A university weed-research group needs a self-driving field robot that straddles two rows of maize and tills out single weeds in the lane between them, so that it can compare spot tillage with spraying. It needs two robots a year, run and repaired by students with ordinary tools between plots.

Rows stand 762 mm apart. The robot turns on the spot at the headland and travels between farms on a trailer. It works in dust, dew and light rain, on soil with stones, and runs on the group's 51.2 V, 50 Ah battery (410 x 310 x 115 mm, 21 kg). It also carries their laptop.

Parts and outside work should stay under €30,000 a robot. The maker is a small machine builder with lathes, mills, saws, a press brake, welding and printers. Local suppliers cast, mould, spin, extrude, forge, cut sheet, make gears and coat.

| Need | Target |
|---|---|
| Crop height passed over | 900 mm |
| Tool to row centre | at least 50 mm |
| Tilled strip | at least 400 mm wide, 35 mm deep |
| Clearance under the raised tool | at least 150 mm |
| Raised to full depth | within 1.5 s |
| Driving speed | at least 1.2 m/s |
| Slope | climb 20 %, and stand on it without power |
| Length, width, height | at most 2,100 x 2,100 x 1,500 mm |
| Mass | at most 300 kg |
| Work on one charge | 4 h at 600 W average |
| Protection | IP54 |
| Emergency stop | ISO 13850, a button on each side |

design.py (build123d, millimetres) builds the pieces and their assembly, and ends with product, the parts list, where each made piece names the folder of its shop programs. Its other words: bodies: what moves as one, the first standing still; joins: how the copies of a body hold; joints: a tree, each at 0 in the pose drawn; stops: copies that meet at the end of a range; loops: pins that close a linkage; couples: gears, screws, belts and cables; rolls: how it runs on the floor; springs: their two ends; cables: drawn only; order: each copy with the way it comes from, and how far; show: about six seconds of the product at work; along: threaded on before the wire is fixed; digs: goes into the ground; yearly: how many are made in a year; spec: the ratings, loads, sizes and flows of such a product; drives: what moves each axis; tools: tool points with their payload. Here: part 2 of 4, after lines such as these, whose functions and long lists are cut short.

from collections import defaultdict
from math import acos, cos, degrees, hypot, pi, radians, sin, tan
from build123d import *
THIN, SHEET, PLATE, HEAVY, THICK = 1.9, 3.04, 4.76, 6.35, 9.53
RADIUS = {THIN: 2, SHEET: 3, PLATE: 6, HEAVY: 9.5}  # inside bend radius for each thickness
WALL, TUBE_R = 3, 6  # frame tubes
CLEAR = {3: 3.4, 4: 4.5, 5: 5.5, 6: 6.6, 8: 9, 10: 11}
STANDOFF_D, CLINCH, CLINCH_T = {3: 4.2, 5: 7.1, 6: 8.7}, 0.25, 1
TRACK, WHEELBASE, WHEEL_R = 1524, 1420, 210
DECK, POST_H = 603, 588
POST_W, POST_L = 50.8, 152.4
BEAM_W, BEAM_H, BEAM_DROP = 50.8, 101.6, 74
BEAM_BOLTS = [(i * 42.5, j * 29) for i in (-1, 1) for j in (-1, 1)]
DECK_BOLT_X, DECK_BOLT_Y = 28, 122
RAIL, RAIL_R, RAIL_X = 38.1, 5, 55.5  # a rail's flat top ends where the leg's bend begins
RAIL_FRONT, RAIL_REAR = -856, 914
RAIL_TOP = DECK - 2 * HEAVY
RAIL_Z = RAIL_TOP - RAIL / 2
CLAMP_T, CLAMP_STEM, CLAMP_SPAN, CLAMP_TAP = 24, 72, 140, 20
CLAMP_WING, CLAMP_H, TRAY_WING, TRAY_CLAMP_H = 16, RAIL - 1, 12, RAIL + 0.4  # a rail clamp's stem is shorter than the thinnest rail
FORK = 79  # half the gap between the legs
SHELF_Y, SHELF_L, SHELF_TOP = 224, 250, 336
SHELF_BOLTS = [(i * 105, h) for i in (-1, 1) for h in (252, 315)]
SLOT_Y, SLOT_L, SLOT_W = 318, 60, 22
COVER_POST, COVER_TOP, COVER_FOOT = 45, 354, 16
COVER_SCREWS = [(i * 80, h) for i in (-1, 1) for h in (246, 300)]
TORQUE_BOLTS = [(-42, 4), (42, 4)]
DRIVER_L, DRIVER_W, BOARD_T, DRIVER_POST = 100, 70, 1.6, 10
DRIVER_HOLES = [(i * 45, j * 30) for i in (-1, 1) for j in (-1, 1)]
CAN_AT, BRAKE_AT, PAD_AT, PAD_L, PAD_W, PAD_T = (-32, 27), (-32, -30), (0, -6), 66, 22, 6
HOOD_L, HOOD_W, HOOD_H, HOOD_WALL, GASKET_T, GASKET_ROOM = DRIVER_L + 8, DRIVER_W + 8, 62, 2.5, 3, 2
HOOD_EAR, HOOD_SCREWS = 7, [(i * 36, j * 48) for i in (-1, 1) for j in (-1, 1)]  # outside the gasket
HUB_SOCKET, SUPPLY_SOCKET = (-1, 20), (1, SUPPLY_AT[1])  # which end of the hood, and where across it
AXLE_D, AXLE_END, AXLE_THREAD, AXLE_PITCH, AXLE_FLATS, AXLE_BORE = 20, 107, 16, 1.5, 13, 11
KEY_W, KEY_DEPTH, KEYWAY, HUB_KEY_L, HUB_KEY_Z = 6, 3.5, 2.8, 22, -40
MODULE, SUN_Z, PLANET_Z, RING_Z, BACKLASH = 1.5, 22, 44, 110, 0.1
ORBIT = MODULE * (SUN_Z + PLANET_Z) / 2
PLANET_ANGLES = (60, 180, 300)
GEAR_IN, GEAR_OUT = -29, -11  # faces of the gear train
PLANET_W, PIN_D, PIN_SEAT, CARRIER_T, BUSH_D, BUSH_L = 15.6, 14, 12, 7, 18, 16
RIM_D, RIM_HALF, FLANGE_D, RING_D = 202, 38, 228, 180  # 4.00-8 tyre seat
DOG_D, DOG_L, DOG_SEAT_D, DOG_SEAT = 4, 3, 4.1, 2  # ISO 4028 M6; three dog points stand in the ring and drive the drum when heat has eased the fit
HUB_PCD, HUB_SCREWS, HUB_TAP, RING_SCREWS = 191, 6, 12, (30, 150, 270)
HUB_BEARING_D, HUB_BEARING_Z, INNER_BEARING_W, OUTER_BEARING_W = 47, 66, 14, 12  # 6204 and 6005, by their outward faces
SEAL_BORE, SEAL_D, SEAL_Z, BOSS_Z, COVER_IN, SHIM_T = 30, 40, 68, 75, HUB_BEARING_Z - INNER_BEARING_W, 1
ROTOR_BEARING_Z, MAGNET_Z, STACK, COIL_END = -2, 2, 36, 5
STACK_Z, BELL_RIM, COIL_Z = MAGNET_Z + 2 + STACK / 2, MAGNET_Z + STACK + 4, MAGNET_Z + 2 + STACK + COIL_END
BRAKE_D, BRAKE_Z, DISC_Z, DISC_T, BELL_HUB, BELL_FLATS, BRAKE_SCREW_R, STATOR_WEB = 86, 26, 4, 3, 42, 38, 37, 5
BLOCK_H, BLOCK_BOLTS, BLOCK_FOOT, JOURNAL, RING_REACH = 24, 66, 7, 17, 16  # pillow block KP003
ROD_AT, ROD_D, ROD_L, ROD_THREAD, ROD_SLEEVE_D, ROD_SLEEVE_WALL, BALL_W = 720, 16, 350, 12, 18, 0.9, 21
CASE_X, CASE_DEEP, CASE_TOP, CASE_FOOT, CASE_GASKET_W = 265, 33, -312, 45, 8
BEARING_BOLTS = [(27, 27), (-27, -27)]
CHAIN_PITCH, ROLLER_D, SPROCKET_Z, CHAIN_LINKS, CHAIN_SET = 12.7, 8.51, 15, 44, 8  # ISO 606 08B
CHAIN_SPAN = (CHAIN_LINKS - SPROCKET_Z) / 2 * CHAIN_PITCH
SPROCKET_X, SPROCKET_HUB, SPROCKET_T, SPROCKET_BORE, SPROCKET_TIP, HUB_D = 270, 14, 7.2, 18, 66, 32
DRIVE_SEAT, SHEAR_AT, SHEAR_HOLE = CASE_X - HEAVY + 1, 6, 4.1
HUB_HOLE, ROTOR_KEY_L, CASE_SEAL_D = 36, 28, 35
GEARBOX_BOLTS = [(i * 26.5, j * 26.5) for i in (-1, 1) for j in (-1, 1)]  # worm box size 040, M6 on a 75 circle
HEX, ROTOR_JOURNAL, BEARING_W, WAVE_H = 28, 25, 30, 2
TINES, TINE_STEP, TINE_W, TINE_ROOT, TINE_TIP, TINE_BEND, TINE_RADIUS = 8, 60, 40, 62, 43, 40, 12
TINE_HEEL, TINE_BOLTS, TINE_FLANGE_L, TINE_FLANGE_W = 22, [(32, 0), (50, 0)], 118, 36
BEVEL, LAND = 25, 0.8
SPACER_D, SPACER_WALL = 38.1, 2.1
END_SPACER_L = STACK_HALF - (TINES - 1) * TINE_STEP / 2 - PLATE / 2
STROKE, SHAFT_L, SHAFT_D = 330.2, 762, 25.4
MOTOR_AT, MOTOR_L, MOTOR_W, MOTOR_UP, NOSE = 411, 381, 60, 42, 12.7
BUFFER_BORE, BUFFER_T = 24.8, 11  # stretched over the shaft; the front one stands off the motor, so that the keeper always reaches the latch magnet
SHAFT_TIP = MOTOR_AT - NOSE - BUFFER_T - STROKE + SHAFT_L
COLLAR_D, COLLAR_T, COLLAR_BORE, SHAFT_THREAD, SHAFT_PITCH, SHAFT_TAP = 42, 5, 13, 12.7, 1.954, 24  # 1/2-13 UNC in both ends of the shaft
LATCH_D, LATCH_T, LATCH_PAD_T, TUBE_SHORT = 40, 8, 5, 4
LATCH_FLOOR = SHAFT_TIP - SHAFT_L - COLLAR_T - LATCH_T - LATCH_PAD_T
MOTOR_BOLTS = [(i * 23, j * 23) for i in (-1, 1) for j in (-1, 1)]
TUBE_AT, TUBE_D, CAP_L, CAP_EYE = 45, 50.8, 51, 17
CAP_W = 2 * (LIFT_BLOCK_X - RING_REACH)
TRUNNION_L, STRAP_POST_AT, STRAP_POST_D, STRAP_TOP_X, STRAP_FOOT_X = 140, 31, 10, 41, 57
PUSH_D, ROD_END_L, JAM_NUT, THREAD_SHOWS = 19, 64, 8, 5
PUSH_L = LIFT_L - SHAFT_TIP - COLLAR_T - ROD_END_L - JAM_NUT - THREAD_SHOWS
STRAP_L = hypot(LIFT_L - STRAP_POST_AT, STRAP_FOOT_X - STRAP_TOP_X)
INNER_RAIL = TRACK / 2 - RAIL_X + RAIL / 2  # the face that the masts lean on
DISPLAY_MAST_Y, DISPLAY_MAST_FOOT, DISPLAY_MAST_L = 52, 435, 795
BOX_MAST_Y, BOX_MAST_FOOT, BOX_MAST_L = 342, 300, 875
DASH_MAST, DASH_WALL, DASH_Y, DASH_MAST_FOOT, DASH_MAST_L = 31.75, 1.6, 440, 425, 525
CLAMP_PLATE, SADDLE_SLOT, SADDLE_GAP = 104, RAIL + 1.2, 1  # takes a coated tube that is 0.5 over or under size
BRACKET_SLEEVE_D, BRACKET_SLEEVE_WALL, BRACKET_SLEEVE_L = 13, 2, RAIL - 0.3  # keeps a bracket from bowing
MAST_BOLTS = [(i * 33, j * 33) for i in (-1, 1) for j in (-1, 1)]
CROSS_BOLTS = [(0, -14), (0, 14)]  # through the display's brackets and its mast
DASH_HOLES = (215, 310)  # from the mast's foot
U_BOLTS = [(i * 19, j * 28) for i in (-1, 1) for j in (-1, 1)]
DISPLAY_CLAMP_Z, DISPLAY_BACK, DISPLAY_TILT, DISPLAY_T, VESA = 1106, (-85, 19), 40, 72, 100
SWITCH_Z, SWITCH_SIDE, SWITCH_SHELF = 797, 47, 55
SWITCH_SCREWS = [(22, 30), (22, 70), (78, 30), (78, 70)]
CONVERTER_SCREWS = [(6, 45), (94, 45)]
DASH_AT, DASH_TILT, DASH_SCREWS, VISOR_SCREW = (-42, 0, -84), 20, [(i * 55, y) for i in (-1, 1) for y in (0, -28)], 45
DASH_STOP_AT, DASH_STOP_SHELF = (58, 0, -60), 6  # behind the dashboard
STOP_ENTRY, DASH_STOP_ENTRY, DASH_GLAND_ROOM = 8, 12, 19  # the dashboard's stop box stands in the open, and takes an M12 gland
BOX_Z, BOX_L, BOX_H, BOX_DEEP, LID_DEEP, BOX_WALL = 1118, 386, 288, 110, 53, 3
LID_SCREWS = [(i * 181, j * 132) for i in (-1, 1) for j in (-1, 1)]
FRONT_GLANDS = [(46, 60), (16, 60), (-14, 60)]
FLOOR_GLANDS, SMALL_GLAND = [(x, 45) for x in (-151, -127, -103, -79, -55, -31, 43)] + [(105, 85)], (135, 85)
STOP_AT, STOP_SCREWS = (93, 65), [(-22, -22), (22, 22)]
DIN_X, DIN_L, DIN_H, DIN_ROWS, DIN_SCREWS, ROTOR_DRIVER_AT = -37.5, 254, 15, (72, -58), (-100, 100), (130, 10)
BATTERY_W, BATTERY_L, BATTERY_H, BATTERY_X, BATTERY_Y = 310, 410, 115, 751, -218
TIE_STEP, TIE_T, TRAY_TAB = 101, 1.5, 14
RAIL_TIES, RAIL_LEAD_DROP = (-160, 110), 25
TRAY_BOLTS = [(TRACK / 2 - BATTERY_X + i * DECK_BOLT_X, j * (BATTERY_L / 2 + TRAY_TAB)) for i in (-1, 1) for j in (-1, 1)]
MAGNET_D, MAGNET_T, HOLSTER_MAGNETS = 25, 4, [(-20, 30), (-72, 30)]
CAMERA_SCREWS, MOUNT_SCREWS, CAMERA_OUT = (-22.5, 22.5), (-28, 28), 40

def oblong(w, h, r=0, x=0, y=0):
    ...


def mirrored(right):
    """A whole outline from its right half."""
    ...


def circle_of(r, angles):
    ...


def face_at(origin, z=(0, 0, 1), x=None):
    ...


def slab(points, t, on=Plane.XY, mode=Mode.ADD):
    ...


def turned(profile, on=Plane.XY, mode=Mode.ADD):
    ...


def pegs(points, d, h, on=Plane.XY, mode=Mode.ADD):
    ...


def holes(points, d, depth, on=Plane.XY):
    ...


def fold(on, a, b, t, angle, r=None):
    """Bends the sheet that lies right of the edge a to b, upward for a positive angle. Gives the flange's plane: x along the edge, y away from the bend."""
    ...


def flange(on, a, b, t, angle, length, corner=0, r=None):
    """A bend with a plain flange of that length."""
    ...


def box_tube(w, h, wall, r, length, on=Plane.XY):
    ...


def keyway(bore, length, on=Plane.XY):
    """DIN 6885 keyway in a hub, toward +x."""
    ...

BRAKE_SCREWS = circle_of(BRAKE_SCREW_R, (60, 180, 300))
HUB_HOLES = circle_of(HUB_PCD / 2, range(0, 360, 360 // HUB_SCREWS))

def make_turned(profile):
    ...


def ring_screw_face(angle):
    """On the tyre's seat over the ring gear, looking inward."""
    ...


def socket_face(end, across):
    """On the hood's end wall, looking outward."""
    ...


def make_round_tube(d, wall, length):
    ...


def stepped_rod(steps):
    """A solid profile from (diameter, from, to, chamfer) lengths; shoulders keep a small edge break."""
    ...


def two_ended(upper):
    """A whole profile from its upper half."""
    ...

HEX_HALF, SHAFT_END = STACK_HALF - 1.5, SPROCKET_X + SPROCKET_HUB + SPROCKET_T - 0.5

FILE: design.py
ROTOR_PROFILE = stepped_rod([(ROTOR_JOURNAL - 0.04, -SPROCKET_X, -HEX_HALF, 1), (HEX / cos(pi / 6) + 0.1, -HEX_HALF, HEX_HALF, 2.2), (ROTOR_JOURNAL - 0.04, HEX_HALF, SPROCKET_X, 0.5), (SPROCKET_BORE - 0.04, SPROCKET_X, SHAFT_END, 0.5)])
ROTOR_KEY_Z = SHAFT_END - 1 - ROTOR_KEY_L / 2


def make_rotor_shaft():
    with BuildPart() as shaft:
        with BuildSketch(Plane.XY.offset(-SPROCKET_X)):
            RegularPolygon(HEX / 2, 6, major_radius=False)
        extrude(amount=SPROCKET_X + SHAFT_END)
        turned(ROTOR_PROFILE, mode=Mode.INTERSECT)
        holes([(0, 0)], SHEAR_HOLE, SPROCKET_BORE, face_at((-SPROCKET_BORE / 2, 0, SPROCKET_X + SHEAR_AT), (1, 0, 0)))
    return shaft.part


def make_tine_flange():
    with BuildPart() as plate:
        with BuildSketch():
            RectangleRounded(TINE_FLANGE_L, TINE_FLANGE_W, 6)
            Circle(HEX + 1)
            RegularPolygon(HEX / 2 + 0.15, 6, major_radius=False, mode=Mode.SUBTRACT)
        extrude(amount=PLATE)
        holes([(way * x, y) for x, y in TINE_BOLTS for way in (-1, 1)], CLEAR[8], PLATE)
    return plate.part


def make_tine(bevelled=True):
    """Two bolts hold it to its flange; it is bevelled along its leading edge."""
    run, half = (PLATE - LAND) / tan(radians(BEVEL)), TINE_W / 2
    with BuildPart() as tine:
        slab([(TINE_HEEL, -half, 4), (TINE_ROOT, -half), (TINE_ROOT, half), (TINE_HEEL, half, 4)], PLATE)
        holes(TINE_BOLTS, CLEAR[8], PLATE)
        tip = flange(Plane.XY, (TINE_ROOT, half), (TINE_ROOT, -half), PLATE, TINE_BEND, TINE_TIP, r=TINE_RADIUS)
        if bevelled:
            slab([(0, PLATE - LAND), (run, 0), (0, 0)], TINE_TIP + 14, face_at(tip.from_local_coords((0, TINE_TIP)), -tip.y_dir, tip.x_dir), Mode.SUBTRACT)
    return tine.part


def make_left_tine(bevelled=True):
    with BuildPart() as tine:
        add(make_tine(bevelled))
        mirror(about=Plane.XZ, mode=Mode.REPLACE)
    return tine.part


def make_tine_spacer():
    return make_round_tube(SPACER_D, SPACER_WALL, TINE_STEP - PLATE)


def make_end_spacer():
    return make_round_tube(SPACER_D, SPACER_WALL, END_SPACER_L)


DRIVE_HUB = SPROCKET_HUB + SPROCKET_X - DRIVE_SEAT
CHAIN_R = CHAIN_PITCH / 2 / sin(pi / SPROCKET_Z)
SEAT_R = 0.505 * ROLLER_D
TOOTH_GAP = [(CHAIN_R - SEAT_R / sin(radians(28)), 0, SEAT_R), *((CHAIN_R + 5, way * (5 + SEAT_R / sin(radians(28))) * tan(radians(28))) for way in (-1, 1))]


def sprocket_profile(hub):
    return [(SPROCKET_BORE / 2, 0, 0.5), (HUB_D / 2, 0, 1), (HUB_D / 2, hub), (SPROCKET_TIP / 2, hub, 1.3), (SPROCKET_TIP / 2, hub + SPROCKET_T, 1.3), (SPROCKET_BORE / 2, hub + SPROCKET_T, 0.5)]


def toothed(hub):
    turned(sprocket_profile(hub))
    for k in range(SPROCKET_Z):
        slab(TOOTH_GAP, SPROCKET_T, Plane.XY.offset(hub).rotated((0, 0, 360 * k / SPROCKET_Z)), Mode.SUBTRACT)


def make_sprocket():
    """It drives the rotor by an M4 bolt of class 8.8 alone, which shears at 76 N m when a stone jams the tines."""
    with BuildPart() as sprocket:
        toothed(SPROCKET_HUB)
        holes([(0, 0)], SHEAR_HOLE, HUB_D, face_at((-HUB_D / 2, 0, SHEAR_AT), (1, 0, 0)))
    return sprocket.part


def make_drive_sprocket():
    with BuildPart() as sprocket:
        toothed(DRIVE_HUB)
        keyway(SPROCKET_BORE, DRIVE_HUB + SPROCKET_T)
    return sprocket.part


def make_chain():
    loop = lambda r: oblong(CHAIN_SPAN + 2 * r, 2 * r, r, -CHAIN_SPAN / 2)
    with BuildPart() as chain:
        slab(loop(CHAIN_R + 5.9), 15, Plane.XY.offset(-7.5))
        slab(loop(CHAIN_R - 5.9), 15, Plane.XY.offset(-7.5), Mode.SUBTRACT)
        slab(loop(SPROCKET_TIP / 2 + 0.02), 7.75, Plane.XY.offset(-3.875), Mode.SUBTRACT)
    return chain.part


def make_gear_motor():
    """Origin on the output axis in the mounting face, x down the arm, z outward."""
    with BuildPart() as unit:
        slab(oblong(100, 120, 14, y=11), 70, Plane.XY.offset(-77))
        pegs([(0, 0)], 88, 84, Plane.XY.offset(-84))
        worm = face_at((-50, 40, -42), (-1, 0, 0), (0, 1, 0))
        pegs([(0, 0)], 60, 8, worm)
        slab(oblong(80, 80, 8), 8, worm.offset(8))
        slab(oblong(76, 76, 12), 150, worm.offset(16))
        for rib in range(5):
            slab(oblong(80, 80, 12), 4, worm.offset(20 + 9 * rib))
        slab(oblong(80, 80, 14), 116, worm.offset(65))
        pegs([(-24, 0)], 16, 12, worm.offset(181))  # lead outlet
        pegs([(10, -6), (4, 6)], 7, 3, worm.offset(181))
        holes([(0, 0)], 30.1, 78, Plane.XY.offset(-78))
        holes(GEARBOX_BOLTS, 6, 12, Plane.XY.offset(-12))
    return unit.part


def make_gear_motor_shaft():
    face = CASE_X - HEAVY
    seat, end = DRIVE_SEAT - face, SHAFT_END - face
    with BuildPart() as shaft:
        turned(stepped_rod([(30, -77.9, -0.5, 0.5), (25, -0.5, seat, 0.5), (SPROCKET_BORE - 0.04, seat, end, 0.5)]))
        slab(oblong(ROTOR_KEY_L, KEY_W), KEY_DEPTH + 1, face_at((SPROCKET_BORE / 2 - KEY_DEPTH, 0, ROTOR_KEY_Z - face), (1, 0, 0), (0, 0, 1)), Mode.SUBTRACT)
        holes([(0, 0)], 6, 15, Plane.XY.offset(end - 15))
    return shaft.part


def make_flange_bearing():
    with BuildPart() as housing:
        with BuildSketch():
            with Locations(*BEARING_BOLTS):
                Circle(10)
            Circle(35.5)
            make_hull()
        extrude(amount=10)
        pegs([(0, 0)], 58, 19)
        holes([(0, 0)], 38.1, 19)
        holes([(0, 0)], 40, 2)
        holes(BEARING_BOLTS, CLEAR[8], 10)
    return housing.part


def make_insert_ring(bore, outside, start, end, screw):
    """The inner ring of a bearing unit, with a set screw's thread in its collar."""
    with BuildPart() as ring:
        turned([(bore / 2, start, 0.3), (outside / 2, start), (outside / 2, end), (bore / 2, end, 0.3)])
        holes([(0, 0)], screw, outside, face_at((0, 0, end - 4), (1, 0, 0)))
    return ring.part


def make_pillow_block():
    """Origin on the shaft, its foot toward -y."""
    with BuildPart() as block:
        slab(mirrored([(42.5, -BLOCK_H), (42.5, BLOCK_FOOT - BLOCK_H, 2), (23, BLOCK_FOOT - BLOCK_H, 2), (23, 23, 23)]), 18, Plane.XY.offset(-9))
        holes([(0, 0)], 25.1, 18, Plane.XY.offset(-9))
        holes([(i * BLOCK_BOLTS / 2, 0) for i in (-1, 1)], 7, BLOCK_FOOT, face_at((0, -BLOCK_H, 0), (0, 1, 0), (1, 0, 0)))
    return block.part


# ======== Lift ========
CAP_OUTLINE = [(-CAP_EYE, -CAP_EYE, 14), (CAP_L - 22, -CAP_W / 2, 20), (CAP_L, -CAP_W / 2), (CAP_L, CAP_W / 2), (CAP_L - 22, CAP_W / 2, 20), (-CAP_EYE, CAP_EYE, 14)]
TRUNNION_PROFILE = two_ended([(JOURNAL / 2 + 0.02, CAP_W / 2 - 1), (JOURNAL / 2 - 0.02, CAP_W / 2), (JOURNAL / 2 - 0.02, TRUNNION_L / 2, 1), (0, TRUNNION_L / 2)])
POST_END_R, HOOK_GROOVE_D, HOOK_GROOVE_W = STRAP_POST_D / 2 - 0.05, 7, 5
STRAP_POST_PLAIN = two_ended([(STRAP_POST_D / 2 + 0.02, CAP_W / 2 - 1), (POST_END_R, CAP_W / 2), (POST_END_R, STRAP_TOP_X + 6, 0.5), (0, STRAP_TOP_X + 6)])
PUSH_PROFILE = stepped_rod([(SHAFT_THREAD, -25, 0, 1.4), (PUSH_D, 0, PUSH_L, 0.5), (ROD_D, PUSH_L, PUSH_L + 37, 1.4)])  # 1/2-13 UNC into the motor's shaft, M16 into the rod end
TAIL_PROFILE = stepped_rod([(COLLAR_D, -COLLAR_T, 0, 0.5), (SHAFT_THREAD, 0, 20, 1.4)])
COLLAR_PROFILE = [(COLLAR_BORE / 2, 0), (COLLAR_D / 2, 0, 0.5), (COLLAR_D / 2, COLLAR_T, 0.5), (COLLAR_BORE / 2, COLLAR_T)]
TAIL_PINS, TAIL_PIN_D = [(-10, 0), (10, 0)], 4  # for a pin spanner
PUSH_FLATS, PUSH_FLAT_AT, PUSH_FLAT_L = 17, 22, 16
REAR_TUBE_L, BREATHER = MOTOR_AT - TUBE_SHORT - TUBE_AT, 36
LOCK_AT = SHAFT_TIP - SHAFT_L + BUFFER_T + 4.5 - TUBE_AT  # up the rear tube, just in front of the raised shaft's rear buffer


def make_tube_cap():
    """x down the shaft, z along the trunnion."""
    with BuildPart() as cap:
        side = Plane.XY.offset(-CAP_W / 2)
        slab(CAP_OUTLINE, CAP_W, side)
        holes([(0, 0)], JOURNAL, CAP_W, side)
        holes([(STRAP_POST_AT, 0)], STRAP_POST_D, CAP_W, side)
        holes([(0, 0)], TUBE_D + 0.2, CAP_L - TUBE_AT, face_at((TUBE_AT, 0, 0), (1, 0, 0)))
        holes([(0, 0)], LATCH_D + 0.6, CAP_L - LATCH_FLOOR, face_at((LATCH_FLOOR, 0, 0), (1, 0, 0)))
    return cap.part


def make_rear_tube():
    with BuildPart() as tube:
        add(make_round_tube(TUBE_D, WALL, REAR_TUBE_L))
        holes([(0, 0)], 5, TUBE_D, face_at((0, 0, REAR_TUBE_L - BREATHER), (0, -1, 0)))  # lets the shaft's air out
        holes([(i * U_BOLTS[-1][0], 0) for i in (-1, 1)], CLEAR[6], TUBE_D, face_at((0, -TUBE_D / 2, LOCK_AT), (0, 1, 0), (1, 0, 0)))  # milled; a U-bolt from the tool kit passes the shaft on both sides here and locks the raised arm
    return tube.part


def make_tube_flange():
    """The tube stands in its bore and is welded there from the motor's side, under the face, so that no bead lies by the screws."""
    with BuildPart() as plate:
        slab(oblong(MOTOR_W + 2, MOTOR_W + 2, 6), THICK)
        holes([(0, 0)], TUBE_D + 0.1, THICK)
        holes(MOTOR_BOLTS, CLEAR[5], THICK)
    return plate.part


def make_trunnion_pin():
    return make_turned(TRUNNION_PROFILE)


def make_strap_post():
    with BuildPart() as post:
        turned(STRAP_POST_PLAIN)
        for side in (-1, 1):
            turned(oblong(4, HOOK_GROOVE_W, 0, HOOK_GROOVE_D / 2 + 2, side * STRAP_TOP_X), mode=Mode.SUBTRACT)
    return post.part


def make_push_rod():
    with BuildPart() as rod:
        turned(PUSH_PROFILE)
        with Locations(*[(0, i * (PUSH_FLATS / 2 + 2), PUSH_FLAT_AT) for i in (-1, 1)]):
            Box(PUSH_D, 4, PUSH_FLAT_L, mode=Mode.SUBTRACT)
    return rod.part


def make_lift_stator():
    half = MOTOR_W / 2
    with BuildPart() as stator:
        slab(mirrored([(half, -half, 5), (half, MOTOR_UP, 5)]), MOTOR_L)
        with Locations(*[(i * half, 8, 18 + 9.1 * k) for i in (-1, 1) for k in range(39)]):
            Box(8, 52, 4, mode=Mode.SUBTRACT)  # cooling fins
        for x in (-12, 12):
            slab(mirrored([(2.6, -half), (2.6, 1.5 - half), (4.5, 1.5 - half), (4.5, 4.5 - half)]), MOTOR_L - 24, Plane.XY.offset(12).shift_origin((x, 0, 12)), Mode.SUBTRACT)  # T-slots
        pegs([(0, 0)], COLLAR_D, MOTOR_L + 2 * NOSE, Plane.XY.offset(-NOSE))  # bush housings
        pegs([(-8, 36.5), (8, 36.5)], 10, 14, Plane.XY.offset(-14))  # power and data outlets
        holes([(0, 0)], SHAFT_D + 0.1, MOTOR_L + 2 * NOSE, Plane.XY.offset(-NOSE))
        holes(MOTOR_BOLTS, 5, 12)
    return stator.part


def make_lift_shaft():
    with BuildPart() as shaft:
        turned(stepped_rod([(SHAFT_D, -SHAFT_L, 0, 0.5)]))
        for z in (-SHAFT_L, -SHAFT_TAP):
            holes([(0, 0)], SHAFT_THREAD, SHAFT_TAP, Plane.XY.offset(z))
    return shaft.part


def make_shaft_collar():
    """The push rod's shoulder clamps it to the end of the shaft, behind the front buffer."""
    return make_turned(COLLAR_PROFILE)


def make_tail_collar():
    """Screwed into the shaft's tail behind the rear buffer; it is the latch magnet's keeper too."""
    with BuildPart() as collar:
        turned(TAIL_PROFILE)
        holes(TAIL_PINS, TAIL_PIN_D, COLLAR_T, Plane.XY.offset(-COLLAR_T))
    return collar.part


def make_rod_end():
    """Origin in the ball, the shank toward -z, the eye along x."""
    with BuildPart() as housing:
        pegs([(0, 0)], 42, 15, face_at((-7.5, 0, 0), (1, 0, 0)))
        turned([(0, -ROD_END_L), (13.5, -ROD_END_L, 1), (13.5, -56), (11, -54), (11, -28), (7, -18), (0, -18)])
        Sphere(14.35, mode=Mode.SUBTRACT)
        holes([(0, 0)], ROD_D, 28, Plane.XY.offset(-ROD_END_L))
    return housing.part


def make_rod_end_ball():
    with BuildPart() as ball:
        Sphere(14.3)
        Box(30, 30, BALL_W, mode=Mode.INTERSECT)
        holes([(0, 0)], ROD_D + 0.04, BALL_W, Plane.XY.offset(-BALL_W / 2))
    return ball.part


def make_strap():
    """A flat shock cord, stretched as fitted, with a wire hook at each end."""
    with BuildPart() as strap:
        slab(mirrored([(5, 30, 2), (9, 42, 10), (6, 75, 20), (6, STRAP_L - 105, 20), (11, STRAP_L - 66, 10), (5, STRAP_L - 48, 2)]), 9, face_at((0, 4.5, 0), (0, -1, 0), (1, 0, 0)))
        for z, eye, shank in ((0, HOOK_GROOVE_D / 2 + 0.15, 5), (STRAP_L, ROD_SLEEVE_D / 2 + 0.15, -55)):
            hook = face_at((-1.5, 0, z), (1, 0, 0))
            pegs([(0, 0)], 2 * eye + 6, 3, hook)
            pegs([(0, 0)], 2.8, 45, Plane.XY.offset(z + shank))
            holes([(0, 0)], 2 * eye, 3, hook)
    return strap.part


# ======== Masts and brackets ========
def make_mast(length):
    with BuildPart() as mast:
        box_tube(RAIL, RAIL, WALL, RAIL_R, length)
    return mast.part


def make_display_mast():
    with BuildPart() as mast:
        add(make_mast(DISPLAY_MAST_L))
        holes(CROSS_BOLTS, CLEAR[8], RAIL, face_at((0, RAIL / 2, DISPLAY_CLAMP_Z - DISPLAY_MAST_FOOT), (0, -1, 0), (1, 0, 0)))
    return mast.part


def make_enclosure_mast():
    return make_mast(BOX_MAST_L)


def make_dash_mast():
    with BuildPart() as mast:
        box_tube(DASH_MAST, DASH_MAST, DASH_WALL, 3, DASH_MAST_L)
        holes([(0, 0)], CLEAR[4], DASH_MAST, face_at((0, DASH_MAST / 2, DASH_MAST_L - VISOR_SCREW), (0, -1, 0)))
        holes([(z, 0) for z in DASH_HOLES], CLEAR[8], DASH_MAST, face_at((-DASH_MAST / 2, 0, 0), (1, 0, 0), (0, 0, 1)))
    return mast.part


def make_clamp_plate():
    with BuildPart() as plate:
        slab(oblong(CLAMP_PLATE, CLAMP_PLATE, 8), PLATE)
        holes(MAST_BOLTS, CLEAR[8], PLATE)
    return plate.part


def make_saddle(bridge=0):
    """A channel that is threaded on a tube along y. The tube stands out of the slot in its web, and is drawn against what the web is bolted to."""
    half, bend = CLAMP_PLATE / 2, PLATE + RADIUS[PLATE]
    with BuildPart() as saddle:
        slab(oblong(CLAMP_PLATE, CLAMP_PLATE - 2 * bend), PLATE)
        for way in (-1, 1):
            leaf = fold(Plane.XY, (-way * half, way * (half - bend)), (way * half, way * (half - bend)), PLATE, 90)
            slab([(0, 0), (CLAMP_PLATE, 0), (CLAMP_PLATE, 14), (CLAMP_PLATE - 18, 42, 8), (18, 42, 8), (0, 14)], PLATE, leaf)
        slab(oblong(SADDLE_SLOT, 2 * (RAIL - SADDLE_GAP), 3), CLAMP_PLATE, Plane.XZ.offset(-half), Mode.SUBTRACT)
        holes(MAST_BOLTS, CLEAR[8], PLATE)
        if bridge:  # holds the web together while it is bent
            slab(oblong(SADDLE_SLOT, bridge), PLATE)
    return saddle.part


def make_bracket_sleeve():
    return make_round_tube(BRACKET_SLEEVE_D, BRACKET_SLEEVE_WALL, BRACKET_SLEEVE_L)


def make_u_bolt_plate():
    with BuildPart() as plate:
        slab(oblong(60, 78, 6), PLATE)
        holes(U_BOLTS, CLEAR[6], PLATE)
    return plate.part


def display_bracket(hand):
    """A cheek on the mast, with a slanted flange for the display; hand 1 reaches toward -x."""
    half, normal, down = CLAMP_PLATE / 2, Vector(-cos(radians(DISPLAY_TILT)), sin(radians(DISPLAY_TILT))), Vector(-sin(radians(DISPLAY_TILT)), -cos(radians(DISPLAY_TILT)))
    low, high = (Vector(*DISPLAY_BACK) - normal * (SHEET + RADIUS[SHEET]) + down * s for s in (62, -62))
    low, high = (hand * low.X, low.Y), (hand * high.X, high.Y)
    slab([(hand * half, -half, 8), (hand * half, half, 8), (hand * -30, half, 6), high, low, (hand * -100, -half, 8)], SHEET)
    leaf = flange(Plane.XY, *((low, high) if hand > 0 else (high, low)), SHEET, 90, 38, 6)
    holes([(62 + i * VESA / 2, VESA / 2 - RAIL / 2 - SHEET - RADIUS[SHEET]) for i in (-1, 1)], CLEAR[4], SHEET, leaf)  # VESA 100
    holes(MAST_BOLTS + CROSS_BOLTS, CLEAR[8], SHEET)


def make_front_display_bracket():
    with BuildPart() as bracket:
        display_bracket(1)
    return bracket.part


def make_rear_display_bracket():
    with BuildPart() as bracket:
        display_bracket(-1)
    return bracket.part


def make_switch_bracket():
    """Carries the switch on its side flange and the converter on its top flange."""
    with BuildPart() as bracket:
        slab([(-SWITCH_SIDE, -50), (60, -50, 8), (60, SWITCH_SHELF), (-40, SWITCH_SHELF), (-40, 50), (-SWITCH_SIDE, 50)], SHEET)
        holes(SWITCH_SCREWS, CLEAR[4], SHEET, flange(Plane.XY, (-SWITCH_SIDE, -50), (-SWITCH_SIDE, 50), SHEET, 90, 85, 6))
        holes(CONVERTER_SCREWS, CLEAR[4], SHEET, flange(Plane.XY, (-40, SWITCH_SHELF), (60, SWITCH_SHELF), SHEET, 90, 85, 6))
        holes(MAST_BOLTS, CLEAR[8], SHEET)
    return bracket.part


def dash_face():
    """The back of the dashboard, seen from the top of its mast."""
    return face_at(DASH_AT, (-cos(radians(DASH_TILT)), 0, sin(radians(DASH_TILT))), (0, -1, 0))


def make_visor():
    """Sun hood and mount of the dashboard; its socket caps the mast, and a shelf behind carries the stop box."""
    back, socket = dash_face(), DASH_MAST + 8.4
    with BuildPart() as visor:
        slab([(-88, -54), (88, -54), (88, 70, 14), (-88, 70, 14)], 92, back.offset(-4))
        slab([(-84, -55), (84, -55), (84, 66, 10), (-84, 66, 10)], 92, back, Mode.SUBTRACT)
        slab([(-55, 30), (45, 89), (-55, 89)], 180, face_at(back.from_local_coords((-90, 0, 0)), back.x_dir, back.y_dir), Mode.SUBTRACT)
        slab(oblong(socket, socket, 6), 84, Plane.XY.offset(-80))
        slab([(-18, -80), (-18, -22), (-36.7, -74), (-38.9, -80)], 30, face_at((0, 15, 0), (0, -1, 0), (1, 0, 0)))
        shelf = face_at(DASH_STOP_AT).offset(-DASH_STOP_SHELF)
        slab(oblong(78, 76, 6, -1), DASH_STOP_SHELF, shelf)
        for y in (-10, 14):
            slab([(18, -80), (80, shelf.origin.Z), (18, shelf.origin.Z)], 4, face_at((0, y, 0), (0, -1, 0), (1, 0, 0)))  # ribs
        holes([(-y, z) for y, z in STOP_SCREWS], CLEAR[4], DASH_STOP_SHELF, shelf)
        holes([(0, 0)], DASH_GLAND_ROOM, DASH_STOP_SHELF, shelf)
        slab(oblong(DASH_MAST + 0.6, DASH_MAST + 0.6, 3), 200, Plane.XY.offset(-200), Mode.SUBTRACT)
        holes([(0, 0)], CLEAR[4], socket, face_at((0, socket / 2, -VISOR_SCREW), (0, -1, 0)))
        holes(DASH_SCREWS, CLEAR[4], 4, back.offset(-4))
    return visor.part


def make_pendant_rest():
    """A steel plate beside the dashboard for the pendant's magnet, with horns to wind its cord on."""
    with BuildPart() as rest:
        slab([(45, -38, 4), (95, -38, 3), (100, -52, 3), (112, -52, 3), (120, -42, 8), (134, -54, 3), (144, -46, 3), (122, -14, 24), (144, 18, 3), (134, 26, 3), (120, 14, 8), (112, 24, 3), (100, 24, 3), (95, 10, 3), (45, 10, 4)], THIN)
        holes(DASH_SCREWS[2:], CLEAR[4], THIN)
    return rest.part


def make_battery_tray():
    """A tab at each end is clamped to the rails, and the heads of its screws keep the battery from sliding along."""
    a, b, flat = -BATTERY_W / 2, 40 - BATTERY_W / 2, BATTERY_L / 2
    with BuildPart() as tray:
        slab(oblong(BATTERY_W, BATTERY_L), SHEET)
        slab(oblong(CLAMP_SPAN, BATTERY_L + 4 * TRAY_TAB, 6, TRACK / 2 - BATTERY_X), SHEET)
        holes(TRAY_BOLTS, CLEAR[8], SHEET)
        flange(Plane.XY, (b, -flat), (a, -flat), SHEET, -90, 60, 5, r=4)
        flange(Plane.XY, (a, flat), (b, flat), SHEET, -90, 60, 5, r=4)
        for y in (-110, 110):
            slab(oblong(220, 120, 20, y=y), SHEET, mode=Mode.SUBTRACT)
    return tray.part


def make_camera_mount():
    with BuildPart() as mount:
        slab(oblong(82, 70, 5, y=-18), SHEET)
        holes([(x, 0) for x in MOUNT_SCREWS], CLEAR[5], SHEET)
        holes([(x, -CAMERA_OUT) for x in CAMERA_SCREWS], CLEAR[3], SHEET)
    return mount.part


PANEL_THREADS = [(DIN_X + x, y) for y in DIN_ROWS for x in DIN_SCREWS]
PANEL_POSTS = [(ROTOR_DRIVER_AT[0] - y, ROTOR_DRIVER_AT[1] + x) for x, y in DRIVER_HOLES]


def make_panel():
    with BuildPart() as panel:  # mounting plate in the enclosure
        slab(oblong(342, 250, 8), PLATE)
        holes(MAST_BOLTS, CLEAR[8], PLATE)
        holes(PANEL_THREADS, 4, PLATE)
        holes(PANEL_POSTS, STANDOFF_D[3], PLATE)
    return panel.part


# ======== Bought equipment ========
def box_front():
    return face_at((-BOX_L / 2, 0, 0), (1, 0, 0), (0, 1, 0))


def make_enclosure():
    with BuildPart() as box:
        slab(oblong(BOX_L, BOX_H, 10), BOX_DEEP)
        slab(oblong(BOX_L - 2 * BOX_WALL, BOX_H - 2 * BOX_WALL, 7), BOX_DEEP, Plane.XY.offset(BOX_WALL), Mode.SUBTRACT)
        pegs(LID_SCREWS, 19, BOX_DEEP)
        holes(LID_SCREWS, 5, 16, Plane.XY.offset(BOX_DEEP - 16))
        for x in (-119, 119):
            slab(oblong(38, 11, 3, x, BOX_H / 2 + 4.5), 44, Plane.XY.offset(BOX_DEEP - 44))  # latches
        for spot in ((-155, 108), (155, 108), (-155, -108), (155, -108)):
            turned([(7, 0), (11, 0), (11, 0.8), (7, 0.8)], face_at((*spot, 0)), Mode.SUBTRACT)  # knock-outs
        holes(MAST_BOLTS, CLEAR[8], BOX_WALL)  # these bolts and the stop box are bedded in sealant
        holes(FRONT_GLANDS, 16, BOX_WALL, box_front())
        holes([STOP_AT], STOP_ENTRY, BOX_WALL, box_front())
        holes([(STOP_AT[0] + y, STOP_AT[1] + z) for y, z in STOP_SCREWS], CLEAR[4], BOX_WALL, box_front())
        floor = face_at((0, BOX_WALL - BOX_H / 2, 0), (0, -1, 0), (1, 0, 0))
        holes(FLOOR_GLANDS, 16, BOX_WALL, floor)
        holes([SMALL_GLAND], 12, BOX_WALL, floor)
    return box.part


def make_lid():
    with BuildPart() as lid:
        slab(oblong(BOX_L, BOX_H, 10), LID_DEEP)
        fillet(lid.edges().group_by(Axis.Z)[-1], 5)
        slab(oblong(BOX_L - 2 * BOX_WALL, BOX_H - 2 * BOX_WALL, 7), LID_DEEP - 4, mode=Mode.SUBTRACT)
        pegs(LID_SCREWS, 19, LID_DEEP - 4)
        holes(LID_SCREWS, CLEAR[5], 8)
        holes(LID_SCREWS, 11, LID_DEEP, Plane.XY.offset(8))
    return lid.part


def make_stop_box(entry):
    with BuildPart() as box:
        slab(oblong(72, 72, 6), 46)
        chamfer(box.edges().group_by(Axis.Z)[-1], 2)
        holes([(i * 28, j * 28) for i in (-1, 1) for j in (-1, 1)], 7, 3, Plane.XY.offset(43))
        holes([(0, 0)], 22, 30, Plane.XY.offset(16))
        holes([(0, 0)], entry, 16)
        holes([(-y, z) for y, z in STOP_SCREWS], 4, 10)
    return box.part


def make_stop_button():
    with BuildPart() as button:
        turned([(0, -30), (11, -30), (11, 0), (14.5, 0), (14.5, 9, 1), (10, 9), (10, 14), (22, 14, 1), (22, 25, 2), (13, 30), (0, 31)])
    return button.part


def make_din_rail():
    """EN 60715, 35 x 15: the units stand clear of the mast's bolts."""
    with BuildPart() as rail:
        slab(mirrored([(13.5, 0), (13.5, DIN_H - 1), (17.5, DIN_H - 1), (17.5, DIN_H), (12.5, DIN_H), (12.5, 1)]), DIN_L, face_at((-DIN_L / 2, 0, 0), (1, 0, 0), (0, 1, 0)))
        holes([(x, 0) for x in DIN_SCREWS], CLEAR[4], 1)
    return rail.part


def make_din_unit(width, ways):
    """A unit that clips on the rail, with a row of terminal screws along each shoulder."""
    end = face_at((-width / 2, 0, 0), (1, 0, 0), (0, 1, 0))
    with BuildPart() as unit:
        slab(mirrored([(45, 3), (45, 56, 2), (24, 56), (24, 66, 2)]), width, end)
        slab(mirrored([(18, 3), (17, 6), (17, 6.5), (17.5, 6.5), (17.5, 7.5)]), width, end, Mode.SUBTRACT)
        for side in (-1, 1):
            slab(oblong(2, 16, 0, side * 20, 11), width, end, Mode.SUBTRACT)  # frees the clip
            slab(oblong(1, 11.5, 0, side * 17, 13.25), width, end, Mode.SUBTRACT)
        holes([((k + 0.5) * width / ways - width / 2, y) for k in range(ways) for y in (-36, 36)], 6, 4, Plane.XY.offset(52))
    return unit.part


def make_gland(d, bore, high):
    r = d / 2
    with BuildPart() as gland:
        turned([(0, -8), (r, -8), (r, 0), (r - 0.4, 0), (r - 0.4, 5.5), (r + 2.5, 5.5), (r + 2.5, high, 3), (0, high)])
        with BuildSketch():
            RegularPolygon(r + 1.5, 6, major_radius=False)
        extrude(amount=3.5)
        holes([(0, 0)], bore, high + 8, Plane.XY.offset(-8))
    return gland.part


def make_battery():
    with BuildPart() as battery:
        slab(oblong(BATTERY_W, BATTERY_L, 6), BATTERY_H)
        for side in (-1, 1):
            slab(oblong(98, 52, 5, y=48), 18, face_at((0, side * BATTERY_L / 2, 0), (0, -side, 0), (side, 0, 0)), Mode.SUBTRACT)  # handles
        holes([(0, 0)], 16, 12, face_at((-118, -BATTERY_L / 2, 82), (0, 1, 0)))
    return battery.part


def make_battery_plug():
    with BuildPart() as plug:
        slab(oblong(36, 62, 4, y=-18), 26)
        pegs([(0, 0)], 16, 12, Plane.XY.offset(-12))
    return plug.part


def make_battery_tie():
    left, right, top, inner = -BATTERY_W / 2, BATTERY_W / 2, BATTERY_H + SHEET, INNER_RAIL - RAIL - BATTERY_X
    loop = lambda t: [(left - t, top + t), (left - t, -t), (inner + 3 - t, -RAIL - t), (inner + 2 * RAIL_X + RAIL - 3 + t, -RAIL - t), (right + t, -t), (right + t, top + t)]
    with BuildPart() as tie:
        slab(loop(TIE_T), 9, Plane.XY.offset(-4.5))
        slab(loop(0), 9, Plane.XY.offset(-4.5), Mode.SUBTRACT)
    return tie.part


def make_laptop():
    with BuildPart() as laptop:
        slab(oblong(230, 350, 10), 16)
        slab(oblong(224, 344, 8), 1.5, Plane.XY.offset(16))
        slab(oblong(230, 350, 10), 8, Plane.XY.offset(17.5))
        chamfer(laptop.edges().group_by(Axis.Z)[-1], 2)
        pegs([(0, 0)], 14, 290, face_at((-113, -145, 15), (0, 1, 0)))  # hinge
    return laptop.part

def make_display():
    """Origin in its back face, z toward the user."""
    with BuildPart() as display:
        slab(oblong(280, 175, 14), 30, Plane.XY.offset(DISPLAY_T - 30))
        fillet(display.edges().group_by(Axis.Z)[-1], 4)
        slab(oblong(250, 160, 10), DISPLAY_T - 30)
        slab(oblong(254, 149, 5), 1.5, Plane.XY.offset(DISPLAY_T - 1.5), Mode.SUBTRACT)
        with Locations(*[(12 * k, 72, 16) for k in range(-9, 10)]):
            Box(6, 18, 34, mode=Mode.SUBTRACT)  # cooling fins
        holes([(i * VESA / 2, j * VESA / 2) for i in (-1, 1) for j in (-1, 1)], 4, 10)  # VESA 100
        for side in (-1, 1):
            holes([(0, 0)], 6, 8, face_at((side * 140, 42, 48), (-side, 0, 0)))
    return display.part


def make_screen(w, h):
    with BuildPart() as screen:
        slab(oblong(w, h, 5), 1)
    return screen.part


def make_aerial():
    """A hinged whip; its stud lies along z."""
    with BuildPart() as aerial:
        turned([(0, -8), (3, -8), (3, 0), (5, 0), (5, 17, 1), (0, 17)])
        turned([(0, 0), (4.8, 0), (6, 30), (6, 75), (3.5, 110), (3, 162, 1), (0, 162)], face_at((0, 0, 11), (0, 1, 0)))
    return aerial.part


def make_switch():
    """Origin at the corner of its bracket's flange, x up, z toward the user."""
    with BuildPart() as switch:
        slab(oblong(156, 97, 6, 88, 45), 54)
        slab(oblong(140, 81, 3, 88, 45), 1, Plane.XY.offset(53), Mode.SUBTRACT)
        slab(oblong(2, 99, x=88, y=45), 20, Plane.XY.offset(20))
        pegs([(x, y) for x in (40, 72, 104, 136) for y in (24, 66)], 15, 12, Plane.XY.offset(53))  # M12 sockets
        holes([(88 + i * 73.5, 45 + j * 44) for i in (-1, 1) for j in (-1, 1)], 5, 2, Plane.XY.offset(52))  # the lid's screws
        holes([(x, 90 - y) for x, y in SWITCH_SCREWS], 4, 10)
    return switch.part


def make_converter():
    with BuildPart() as converter:
        slab(oblong(104, 30, 10), 3)
        slab(mirrored([(37, 0), (37, 20), (28, 36)]), 74, face_at((0, 37, 0), (0, -1, 0), (1, 0, 0)))
        with Locations(*[(7 * k, 0, 30) for k in range(-4, 5)]):
            Box(3.5, 74, 14, mode=Mode.SUBTRACT)
        slab(oblong(70, 40, 3, y=-6), 14, face_at((0, -51, 0), (0, -1, 0), (1, 0, 0)))  # junction box for its leads
        slab(oblong(60, 12, y=7), 15, face_at((0, -36, 0), (0, -1, 0), (1, 0, 0)))
        holes([(-44, 0), (44, 0)], CLEAR[4], 3)
    return converter.part


def make_dashboard():
    with BuildPart() as dash:
        slab(oblong(160, 106, 12), 40)
        chamfer(dash.edges().group_by(Axis.Z)[-1], 3)
        slab(oblong(120, 74, 5), 1.5, Plane.XY.offset(38.5), Mode.SUBTRACT)
        holes(DASH_SCREWS, 4, 10)
    return dash.part


def make_pendant():
    with BuildPart() as pendant:
        slab(oblong(42, 92, 5), 24)
        chamfer(pendant.edges().group_by(Axis.Z)[-1], 2)
        turned([(0, 24), (10, 24), (4, 30), (4, 36), (8, 38), (8, 43, 2), (0, 43)], face_at((0, 18, 0)))  # thumb stick
        pegs([(x, y) for x in (-10, 10) for y in (-8, -21, -34)], 8, 2, Plane.XY.offset(24))
        pegs([(0, 0)], 18, 24, face_at((0, -46, 12), (0, -1, 0)))
        holes([(0, 0)], MAGNET_D + 0.1, MAGNET_T)
    return pendant.part


def make_terminal():
    """In its holster, whose slanted foot clings to the post."""
    lean = radians(34)
    with BuildPart() as terminal:
        top = (72, 72 / tan(lean))
        slab([(0, 0), (0, -54 / sin(lean)), (top[0] + 54 * cos(lean), top[1] - 54 * sin(lean), 5), (*top, 5)], 60)
        slab(oblong(88, 24, 3, 78, -17), 1.5, Plane.XY.offset(58.5).rotated((0, 0, 56)), Mode.SUBTRACT)
        holes(HOLSTER_MAGNETS, MAGNET_D + 0.1, MAGNET_T, Plane.YZ)
    return terminal.part


def make_camera():
    """Looks down; its back lies on z = 0."""
    with BuildPart() as camera:
        slab(oblong(90, 25, 10), 25, Plane.XY.offset(-25))
        holes([(-30, 0), (-10, 0), (20, 0), (33, 0)], 9, 1, Plane.XY.offset(-25))
        with Locations(*[(6 * k, -12.5, -7) for k in range(-5, 6)]):
            Box(4, 2, 3, mode=Mode.SUBTRACT)  # vents
        holes([(x, 0) for x in CAMERA_SCREWS], 3, 6, Plane.XY.offset(-6))
    return camera.part


def make_cable_clip(bore):
    """A P-clip that hangs from its screw; the cables run along x."""
    with BuildPart() as clip:
        loop = face_at((-6, -8 - bore / 2, bore / 2 + 1), (1, 0, 0))
        pegs([(0, 0)], bore + 2, 12, loop)
        slab(oblong(12, 14 + bore / 2, 2, y=-1 - bore / 4), 1.6)
        holes([(0, 0)], bore, 12, loop)
        holes([(0, 0)], CLEAR[5], 1.6)
    return clip.part


def make_u_bolt():
    """Square, round the dashboard's mast; its legs point along z."""
    half = U_BOLTS[-1][0]
    with BuildPart() as bolt:
        with BuildLine(Plane.XZ) as path:
            FilletPolyline((-half, 86), (-half, -3), (half, -3), (half, 86), radius=4.5)
        with BuildSketch(face_at((-half, 0, 86))):
            Circle(3)
        sweep(path=path.wire())
    return bolt.part


# ======== Standard parts ========
def make_screw(standard, d, length):
    with BuildPart() as screw:
        turned([(0, -length), (d / 2, -length, 0.12 * d if d < 5 else 0.6), (d / 2, 0), (0, 0)])
        if standard == "ISO4017":
            flats, high = {4: (7, 2.8), 6: (10, 4), 8: (13, 5.3), 10: (16, 6.4)}[d]
            with BuildSketch():
                RegularPolygon(flats / 2, 6, major_radius=False)
            extrude(amount=high)
        else:
            across, high, key = {3: (5.5, 3, 2.5), 4: (7, 4, 3), 5: (8.5, 5, 4), 6: (10, 6, 5)}[d] if standard == "ISO4762" else {3: (5.7, 1.65, 2), 4: (7.6, 2.2, 2.5), 5: (9.5, 2.75, 3), 6: (10.5, 3.3, 4), 8: (14, 4.4, 5)}[d]
            r = across / 2
            turned([(0, 0), (r, 0), (r, high, 0.1 * d), (0, high)] if standard == "ISO4762" else [(0, 0), (r, 0), (r, 0.2 * high), (0.8 * r, 0.65 * high), (0.45 * r, high), (0, high)])
            with BuildSketch(Plane.XY.offset(high)):
                RegularPolygon(key / 2, 6, major_radius=False)
            extrude(amount=-0.55 * high, mode=Mode.SUBTRACT)
    return screw.part


def make_sunk_screw(length):
    """ISO 10642 M6."""
    with BuildPart() as screw:
        turned([(0, -length), (3, -length, 0.6), (3, -3.72), (6.72, 0), (0, 0)])
        with BuildSketch():
            RegularPolygon(2, 6, major_radius=False)
        extrude(amount=-2.5, mode=Mode.SUBTRACT)
    return screw.part


def make_nut(d, flats, high, nylon=0):
    with BuildPart() as nut:
        with BuildSketch():
            RegularPolygon(flats / 2, 6, major_radius=False)
        extrude(amount=high)
        if nylon:
            turned([(0, high), (0.47 * flats, high), (0.4 * flats, high + nylon), (0, high + nylon)])
        holes([(0, 0)], d, high + nylon)
    return nut.part


def make_blind_standoff(size, length, tap):
    """Self-clinching: its head sinks flush in the sheet."""
    r, head = STANDOFF_D[size] / 2, (STANDOFF_D[size] + CLINCH) / 2
    return make_turned([(0, 0), (head, 0), (head, CLINCH_T), (r, CLINCH_T), (r, length), (size / 2, length), (size / 2, length - tap), (0, length - tap)])


def make_ring(bore, outside, width):
    return make_round_tube(outside, (outside - bore) / 2, width)


def make_bearing_ring(bore, outside, width):
    return make_turned([(bore / 2, 0, 0.3), (outside / 2, 0, 0.3), (outside / 2, width, 0.3), (bore / 2, width, 0.3)])


def make_set_screw(d, length):
    return make_turned([(0, -length), (d / 2, -length, 0.12 * d), (d / 2, 0), (d / 4, 0), (d / 4, -d / 2), (0, -d / 2)])


def make_dog_screw(d, length):
    """ISO 4028 set screw."""
    return make_turned([(0, -length), (DOG_D / 2, -length, 0.3), (DOG_D / 2, DOG_L - length), (d / 2, DOG_L - length, 0.6), (d / 2, 0), (d / 4, 0), (d / 4, -d / 2), (0, -d / 2)])


def make_key(length):
    """Lies on its seat, its length along z."""
    with BuildPart() as key:
        slab(oblong(length, KEY_W), KEY_W, face_at((0, 0, 0), (1, 0, 0), (0, 0, 1)))
    return key.part


# ======== Where each copy stands, and in which order it goes in ========
X, Y, Z = Vector(1, 0, 0), Vector(0, 1, 0), Vector(0, 0, 1)
places, bodies, joins, joints, couples, drives, wheels = defaultdict(list), {"frame": []}, [], [], [], [], []


def at(origin=(0, 0, 0), z=(0, 0, 1), x=None):
    return face_at(origin, z, x).location


def copies(name, piece):
    return [place * piece for place in places[name]]


def join(how, base, *others):
    joins.extend([other, base, how] for other in others)


class Bench:
    """A group that is built up in its own frame, step by step."""

    def __init__(self, name, frame=Location(), body="frame"):
        self.name, self.frame, self.body, self.steps = name, frame, body, []

    def point(self, *p):
        return list((self.frame * Pos(*p)).position)

    def way(self, v):
        return list(Vector(self.point(*v)) - Vector(self.point(0, 0, 0)))

    def copy(self, piece, place=Location(), body=None):
        places[piece].append(self.frame * place)
        bodies.setdefault(body or self.body, []).append(f"{piece}-{len(places[piece])}")
        return f"{piece}-{len(places[piece])}"

    def step(self, names, way=None, travel=0, **more):
        self.steps.append({"put": names, **({"from": self.way(way), "travel": travel} if way is not None else {}), **more})
        return names

    def put(self, piece, place=Location(), way=None, travel=0, body=None, **more):
        return self.step([self.copy(piece, place, body)], way, travel, **more)[0]

    def put_all(self, piece, spots, way, travel, body=None):
        return self.step([self.copy(piece, place, body) for place in spots], way, travel)

    def fasten(self, piece, face, points, travel, body=None):
        """Screws, nuts or washers that come down onto a face."""
        return self.put_all(piece, [face * Pos(*p) for p in points], Plane(face).z_dir, travel, body)

    def sidle(self, piece, face, points, *moves):
        """Screws or nuts in a tight place, which come in by several moves."""
        return self.step([self.copy(piece, face * Pos(*p)) for p in points], path=[self.way(move) for move in moves])

    def bearing(self, name, place, way, travel, outer_body):
        return self.step([self.copy(name + " inner ring", place, "frame"), self.copy(name + " outer ring", place, outer_body)], way, travel)

    def take(self, group, way=None, travel=0):
        self.steps.append({"group": group.name, "steps": group.steps})
        self.step(["@" + group.name], way, travel)


def hinge(name, on, moves, point, **more):
    joints.append({"name": name, "type": "hinge", "on": on, "moves": moves, "at": point, "axis": [1, 0, 0], **more})


def geared_hub(tag, frame, centre):
    wheel, rotor = f"{tag} wheel", f"{tag} rotor"
    hub = Bench(f"{tag} hub", frame)
    axle = hub.put("Axle")
    stator = hub.put("Stator", way=-Z, travel=160)
    join("press", axle, stator)  # on a knurl, as is the sun
    join("glue", stator, hub.put("Hall board", at((0, 0, COIL_Z + BOARD_T), -Z, X), Z, 30))
    hub.step([hub.copy("Brake"), hub.copy("Brake disc", Pos(0, 0, DISC_Z), rotor)], -Z, 140)
    hub.fasten("Cap screw M4x12", Pos(0, 0, BRAKE_Z + STATOR_WEB), BRAKE_SCREWS, 20)

    bell = Bench(f"{tag} magnet bell", frame, rotor)
    cup = bell.put("Rotor bell")
    magnets, sun = bell.put("Magnet ring", way=Z, travel=45), bell.put("Sun", way=-Z, travel=15)
    join("glue", cup, magnets)
    join("press", cup, sun)
    for z in (ROTOR_BEARING_Z, ROTOR_BEARING_Z + 7):
        inner, outer = bell.bearing("Rotor bearing", Pos(0, 0, z), Z, 50, rotor)
        join("press", cup, outer)
        join("press", axle, inner)  # a light push fit that the axle nuts clamp
    hub.take(bell, -Z, 160)
    hub.put("Axle sleeve", way=-Z, travel=111)
    for side in (-1, 1):
        hub.put("Hub key", Rot(0, 0, 90 - 90 * side) * Pos(AXLE_D / 2 - KEY_DEPTH, 0, HUB_KEY_Z), X * side, 15)

    train = Bench(f"{tag} gear train", frame)
    carrier = train.put("Planet carrier")
    orbit = circle_of(ORBIT, PLANET_ANGLES)
    planets = []
    for k, (p, a) in enumerate(zip(orbit, PLANET_ANGLES)):
        gear = Bench(f"{tag} planet {k + 1}", frame * Pos(*p, GEAR_IN + 0.1), f"{tag} planet {k + 1}")
        planets.append(gear.put("Planet", Pos(0, 0, (BUSH_L - PLANET_W) / 2) * Rot(0, 0, a + 180 + 180 / PLANET_Z + a * SUN_Z / PLANET_Z)))
        join("press", planets[k], gear.put("Planet bush", way=Z, travel=20))
        train.take(gear, Z, 25)  # with 30 g of gear grease in all
    join("press", carrier, *train.fasten("Planet pin", Pos(0, 0, GEAR_IN), orbit, 30))
    hub.take(train, -Z, 106)
    hub.put("Shim", Pos(0, 0, -COVER_IN), -Z, 66)  # picked to leave the hub bearings 0.1 of end play

    rim = Bench(f"{tag} rim", frame, wheel)
    drum = rim.put("Drum")
    ring = rim.put("Ring gear", way=-Z, travel=35)
    for angle in RING_SCREWS:
        seat = ring_screw_face(angle)
        rim.put("Set screw M6x10", at(seat.from_local_coords((0, 0, (RIM_D - RING_D) / 2 + DOG_SEAT - 10)), -seat.z_dir), -seat.z_dir, 15)
    tyre = rim.put("Tyre", frame.inverse() * at(centre, X, Z), Z, 105)
    join("press", drum, ring, tyre)
    hub.take(rim, -Z, 176)
    for side, label, bearing, width, spacer in ((1, "outer", "Outer bearing", OUTER_BEARING_W, "Outer spacer"), (-1, "inner", "Hub bearing", INNER_BEARING_W, "Hub spacer")):
        end = Bench(f"{tag} {label} hub cover", frame * at(z=Z * side, x=X), wheel)
        cover = end.put("Hub cover")
        inner, outer = end.bearing(bearing, Pos(0, 0, HUB_BEARING_Z - width), -Z, 35, wheel)
        join("press", cover, outer, end.put("Shaft seal", Pos(0, 0, SEAL_Z), Z, 15))
        join("press", axle, inner)  # a light push fit that the axle nuts clamp
        hub.take(end, Z * side, 81)  # on liquid gasket
        hub.fasten("Cap screw M5x16", at((0, 0, side * 44), Z * side, X), HUB_HOLES, 25, wheel)
        hub.put(spacer, at(z=Z * side, x=X), Z * side, 56)

    hinge(wheel, "frame", wheel, list(centre))
    hinge(rotor, "frame", rotor, list(centre))
    for k, (planet, p) in enumerate(zip(planets, orbit)):
        hinge(f"{tag} planet {k + 1}", "frame", f"{tag} planet {k + 1}", hub.point(*p, 0))
        couples.append({"follows": f"{tag} planet {k + 1}", "drive": wheel, "ratio": RING_Z / PLANET_Z, "between": [planet, ring]})
    couples.append({"follows": rotor, "drive": f"{tag} planet 1", "ratio": -PLANET_Z / SUN_Z, "between": [sun, planets[0]]})
    # 12 and 30 N m at the rotor, x 5 at 95 %; a skid turn in firm soil asks 95 to 120. Without power the four brakes give 760 N, and hold on a slope of 25 %.
    drives.append({"joint": wheel, "by": [stator, magnets], "rated": 57, "peak": 142, "speed": 400, "brake": True})
    wheels.append([wheel, tyre])
    return hub


def driver(bench, face, plate):
    """A driver board on four standoffs, its bridge pressed on a pad that takes the heat into the plate; face is the plate's far side."""
    up = Plane(face).z_dir
    join("press", plate, *bench.put_all("Standoff M3x10", [face * Pos(*p) for p in DRIVER_HOLES], -up, 15))
    join("glue", plate, bench.put("Thermal pad", face * Pos(*PAD_AT, PLATE), up, 20))  # by its own tack
    bench.put("Driver board", face * Pos(0, 0, DRIVER_POST), up, 30)
    bench.fasten("Button screw M3x6", face * Pos(0, 0, DRIVER_POST + BOARD_T), DRIVER_HOLES, 35)


def driver_hood(bench, face):
    """Its sockets come with short leads, which are plugged onto the board before it is shut. Gives the sockets."""
    up, lid, sockets = Plane(face).z_dir, Bench(f"driver hood {len(places['Driver hood']) + 1}", bench.frame * face), []
    lid.put("Driver hood")
    for name, seat in (("Hub socket", HUB_SOCKET), ("Supply socket", SUPPLY_SOCKET)):
        wall = socket_face(*seat)
        sockets.append(lid.put(name, wall.location, wall.z_dir, 15))
        lid.put("Socket nut", wall.location * at((0, 0, -HOOD_WALL), -Z, X), -wall.z_dir, 12)
    bench.put("Hood gasket", face, up, 50)
    bench.take(lid, up, 60)
    bench.fasten("Washer M4", face * Pos(0, 0, HOOD_EAR), HOOD_SCREWS, 60)
    bench.fasten("Cap screw M4x12", face * Pos(0, 0, HOOD_EAR + 0.8), HOOD_SCREWS, 70)
    return sockets


def module_frame(side, end):
    """x outward, z up, origin on the axle."""
    return at((side * TRACK / 2, end * WHEELBASE / 2, WHEEL_R), Z, X * side)


def shelf_face(side, end):
    """The shelf's underside, turned so that the supply socket looks toward the robot's middle."""
    return at((0, 0, SHELF_Y), Z, Y * (-side * end))


def wheel_module(tag, side, end):
    frame, face = module_frame(side, end), shelf_face(side, end)
    module = Bench(f"{tag} module", frame)
    outer, inner = at((FORK, 0, 0), X, Y), at((-FORK, 0, 0), -X, -Y)
    leg = module.put("Outer leg", outer)

    tray, top = Bench(f"{tag} shelf", frame), face * Pos(0, 0, PLATE)
    driver(tray, face, tray.put("Shelf", face))
    sockets = driver_hood(tray, top)
    module.take(tray, -X, 90)
    module.fasten("Bolt M6x20", outer * Pos(0, 0, HEAVY), SHELF_BOLTS, 30)
    module.fasten("Lock nut M6", at((FORK - PLATE, 0, 0), -X, -Y), SHELF_BOLTS, 15)

    module.fasten("Bolt M6x25", at((FORK, 0, 0), -X, -Y), TORQUE_BOLTS, 30)
    module.take(geared_hub(tag, frame * at(z=X, x=Z), frame.position), -Z, 240)
    module.put("Torque plate", outer * Pos(0, 0, HEAVY), X, 30)  # it and the nut pass over the hub's plug
    module.fasten("Lock nut M6", outer * Pos(0, 0, HEAVY + THICK), TORQUE_BOLTS, 15)
    module.put("Outer nut", outer * Pos(0, 0, HEAVY + THICK), X, 20)  # both axle nuts at 40 N m
    join("press", leg, module.put("Lead grommet", outer * Pos(0, SLOT_Y), -X, 40))
    for name, socket, seat in zip(("Hub plug", "Supply plug"), sockets, (HUB_SOCKET, SUPPLY_SOCKET)):
        mouth = top * socket_face(*seat).location
        join("press", socket, module.put(name, mouth, Plane(mouth).z_dir, 20))  # pushed in until it latches

    skin = Bench(f"{tag} cover", frame * outer)
    cover = skin.put("Wheel cover", Pos(0, 0, HEAVY + COVER_POST - THIN))
    join("press", cover, *skin.put_all("Standoff M6x45", [at((*p, HEAVY + COVER_POST), -Z) for p in COVER_SCREWS], Z, 50))
    module.take(skin, X, 60)
    for way in (-1, 1):  # the key reaches them through the shelf's other cheek
        module.sidle("Button screw M6x25", at((FORK - PLATE, 0, 0), -X, -Y), [p for p in COVER_SCREWS if p[0] * way > 0], X * -40, Y * way * -70)

    module.put("Inner leg", inner, -X, 110)
    module.fasten("Bolt M6x20", inner * Pos(0, 0, HEAVY), SHELF_BOLTS, 30)
    module.fasten("Lock nut M6", at((PLATE - FORK, 0, 0), X, Y), SHELF_BOLTS, 15)
    module.put("Washer M16", inner * Pos(0, 0, HEAVY), -X, 30)
    module.put("Axle nut", inner * Pos(0, 0, HEAVY + 3), -X, 30)
    return module


def side_frame(label, side):
    frame = Bench(f"{label} side", Pos(side * TRACK / 2, 0, 0))
    rails = frame.step([frame.copy("Rail", at((i * RAIL_X, RAIL_FRONT, RAIL_Z), Y, X)) for i in (-1, 1)])
    y = DISPLAY_MAST_Y if side < 0 else BOX_MAST_Y
    frame.put("Saddle", saddle((-side * RAIL_X, y, RAIL_Z), X * side, Z), Y, RAIL_REAR - y + CLAMP_PLATE)
    for name, end in (("front", -1), ("rear", 1)):
        y = end * WHEELBASE / 2
        for way in (-1, 1):
            under = Pos(0, y + way * DECK_BOLT_Y, RAIL_TOP - RAIL)
            frame.put("Rail clamp", under * at((0, CLAMP_T / 2, 0), -Y, X), -Z, 45)
            frame.fasten("Rail screw", under * at((0, 0, -CLAMP_WING), -Z, X), [(-RAIL_X, 0), (RAIL_X, 0)], 25)
        frame.take(wheel_module(f"{name} {label}", side, end), Y * end, 450)
        post = Bench(f"{name} {label} post", frame.frame * Pos(0, y, DECK))
        foot = post.put("Foot plate", Pos(0, 0, -HEAVY))
        tube = post.put("Post", way=Z, travel=20)
        join("weld", foot, tube)  # MIG fillet all round
        join("weld", tube, *post.fasten("Crush sleeve", at((-POST_W / 2, 0, POST_H - BEAM_DROP), X, Y), BEAM_BOLTS, 60))  # TIG, dressed flush
        frame.take(post, Z, 30)
        frame.fasten("Bolt M8x30", Pos(0, y, DECK), [(i * DECK_BOLT_X, j * DECK_BOLT_Y) for i in (-1, 1) for j in (-1, 1)], 35)
    for y, way in ((RAIL_FRONT, -Y), (RAIL_REAR, Y)):
        for rail, i in zip(rails, (-1, 1)):
            join("press", rail, frame.put("Rail plug", at((i * RAIL_X, y, RAIL_Z), way, X), way, 25))
    for y in RAIL_TIES if side < 0 else ():
        join("tie", rails[0], frame.put("Rail tie", at((-RAIL_X, y, RAIL_Z), -Y, X), in_place="tied"))
    return frame


def block_holes(x):
    return [(i * x, j * BLOCK_BOLTS / 2) for i in (-1, 1) for j in (-1, 1)]
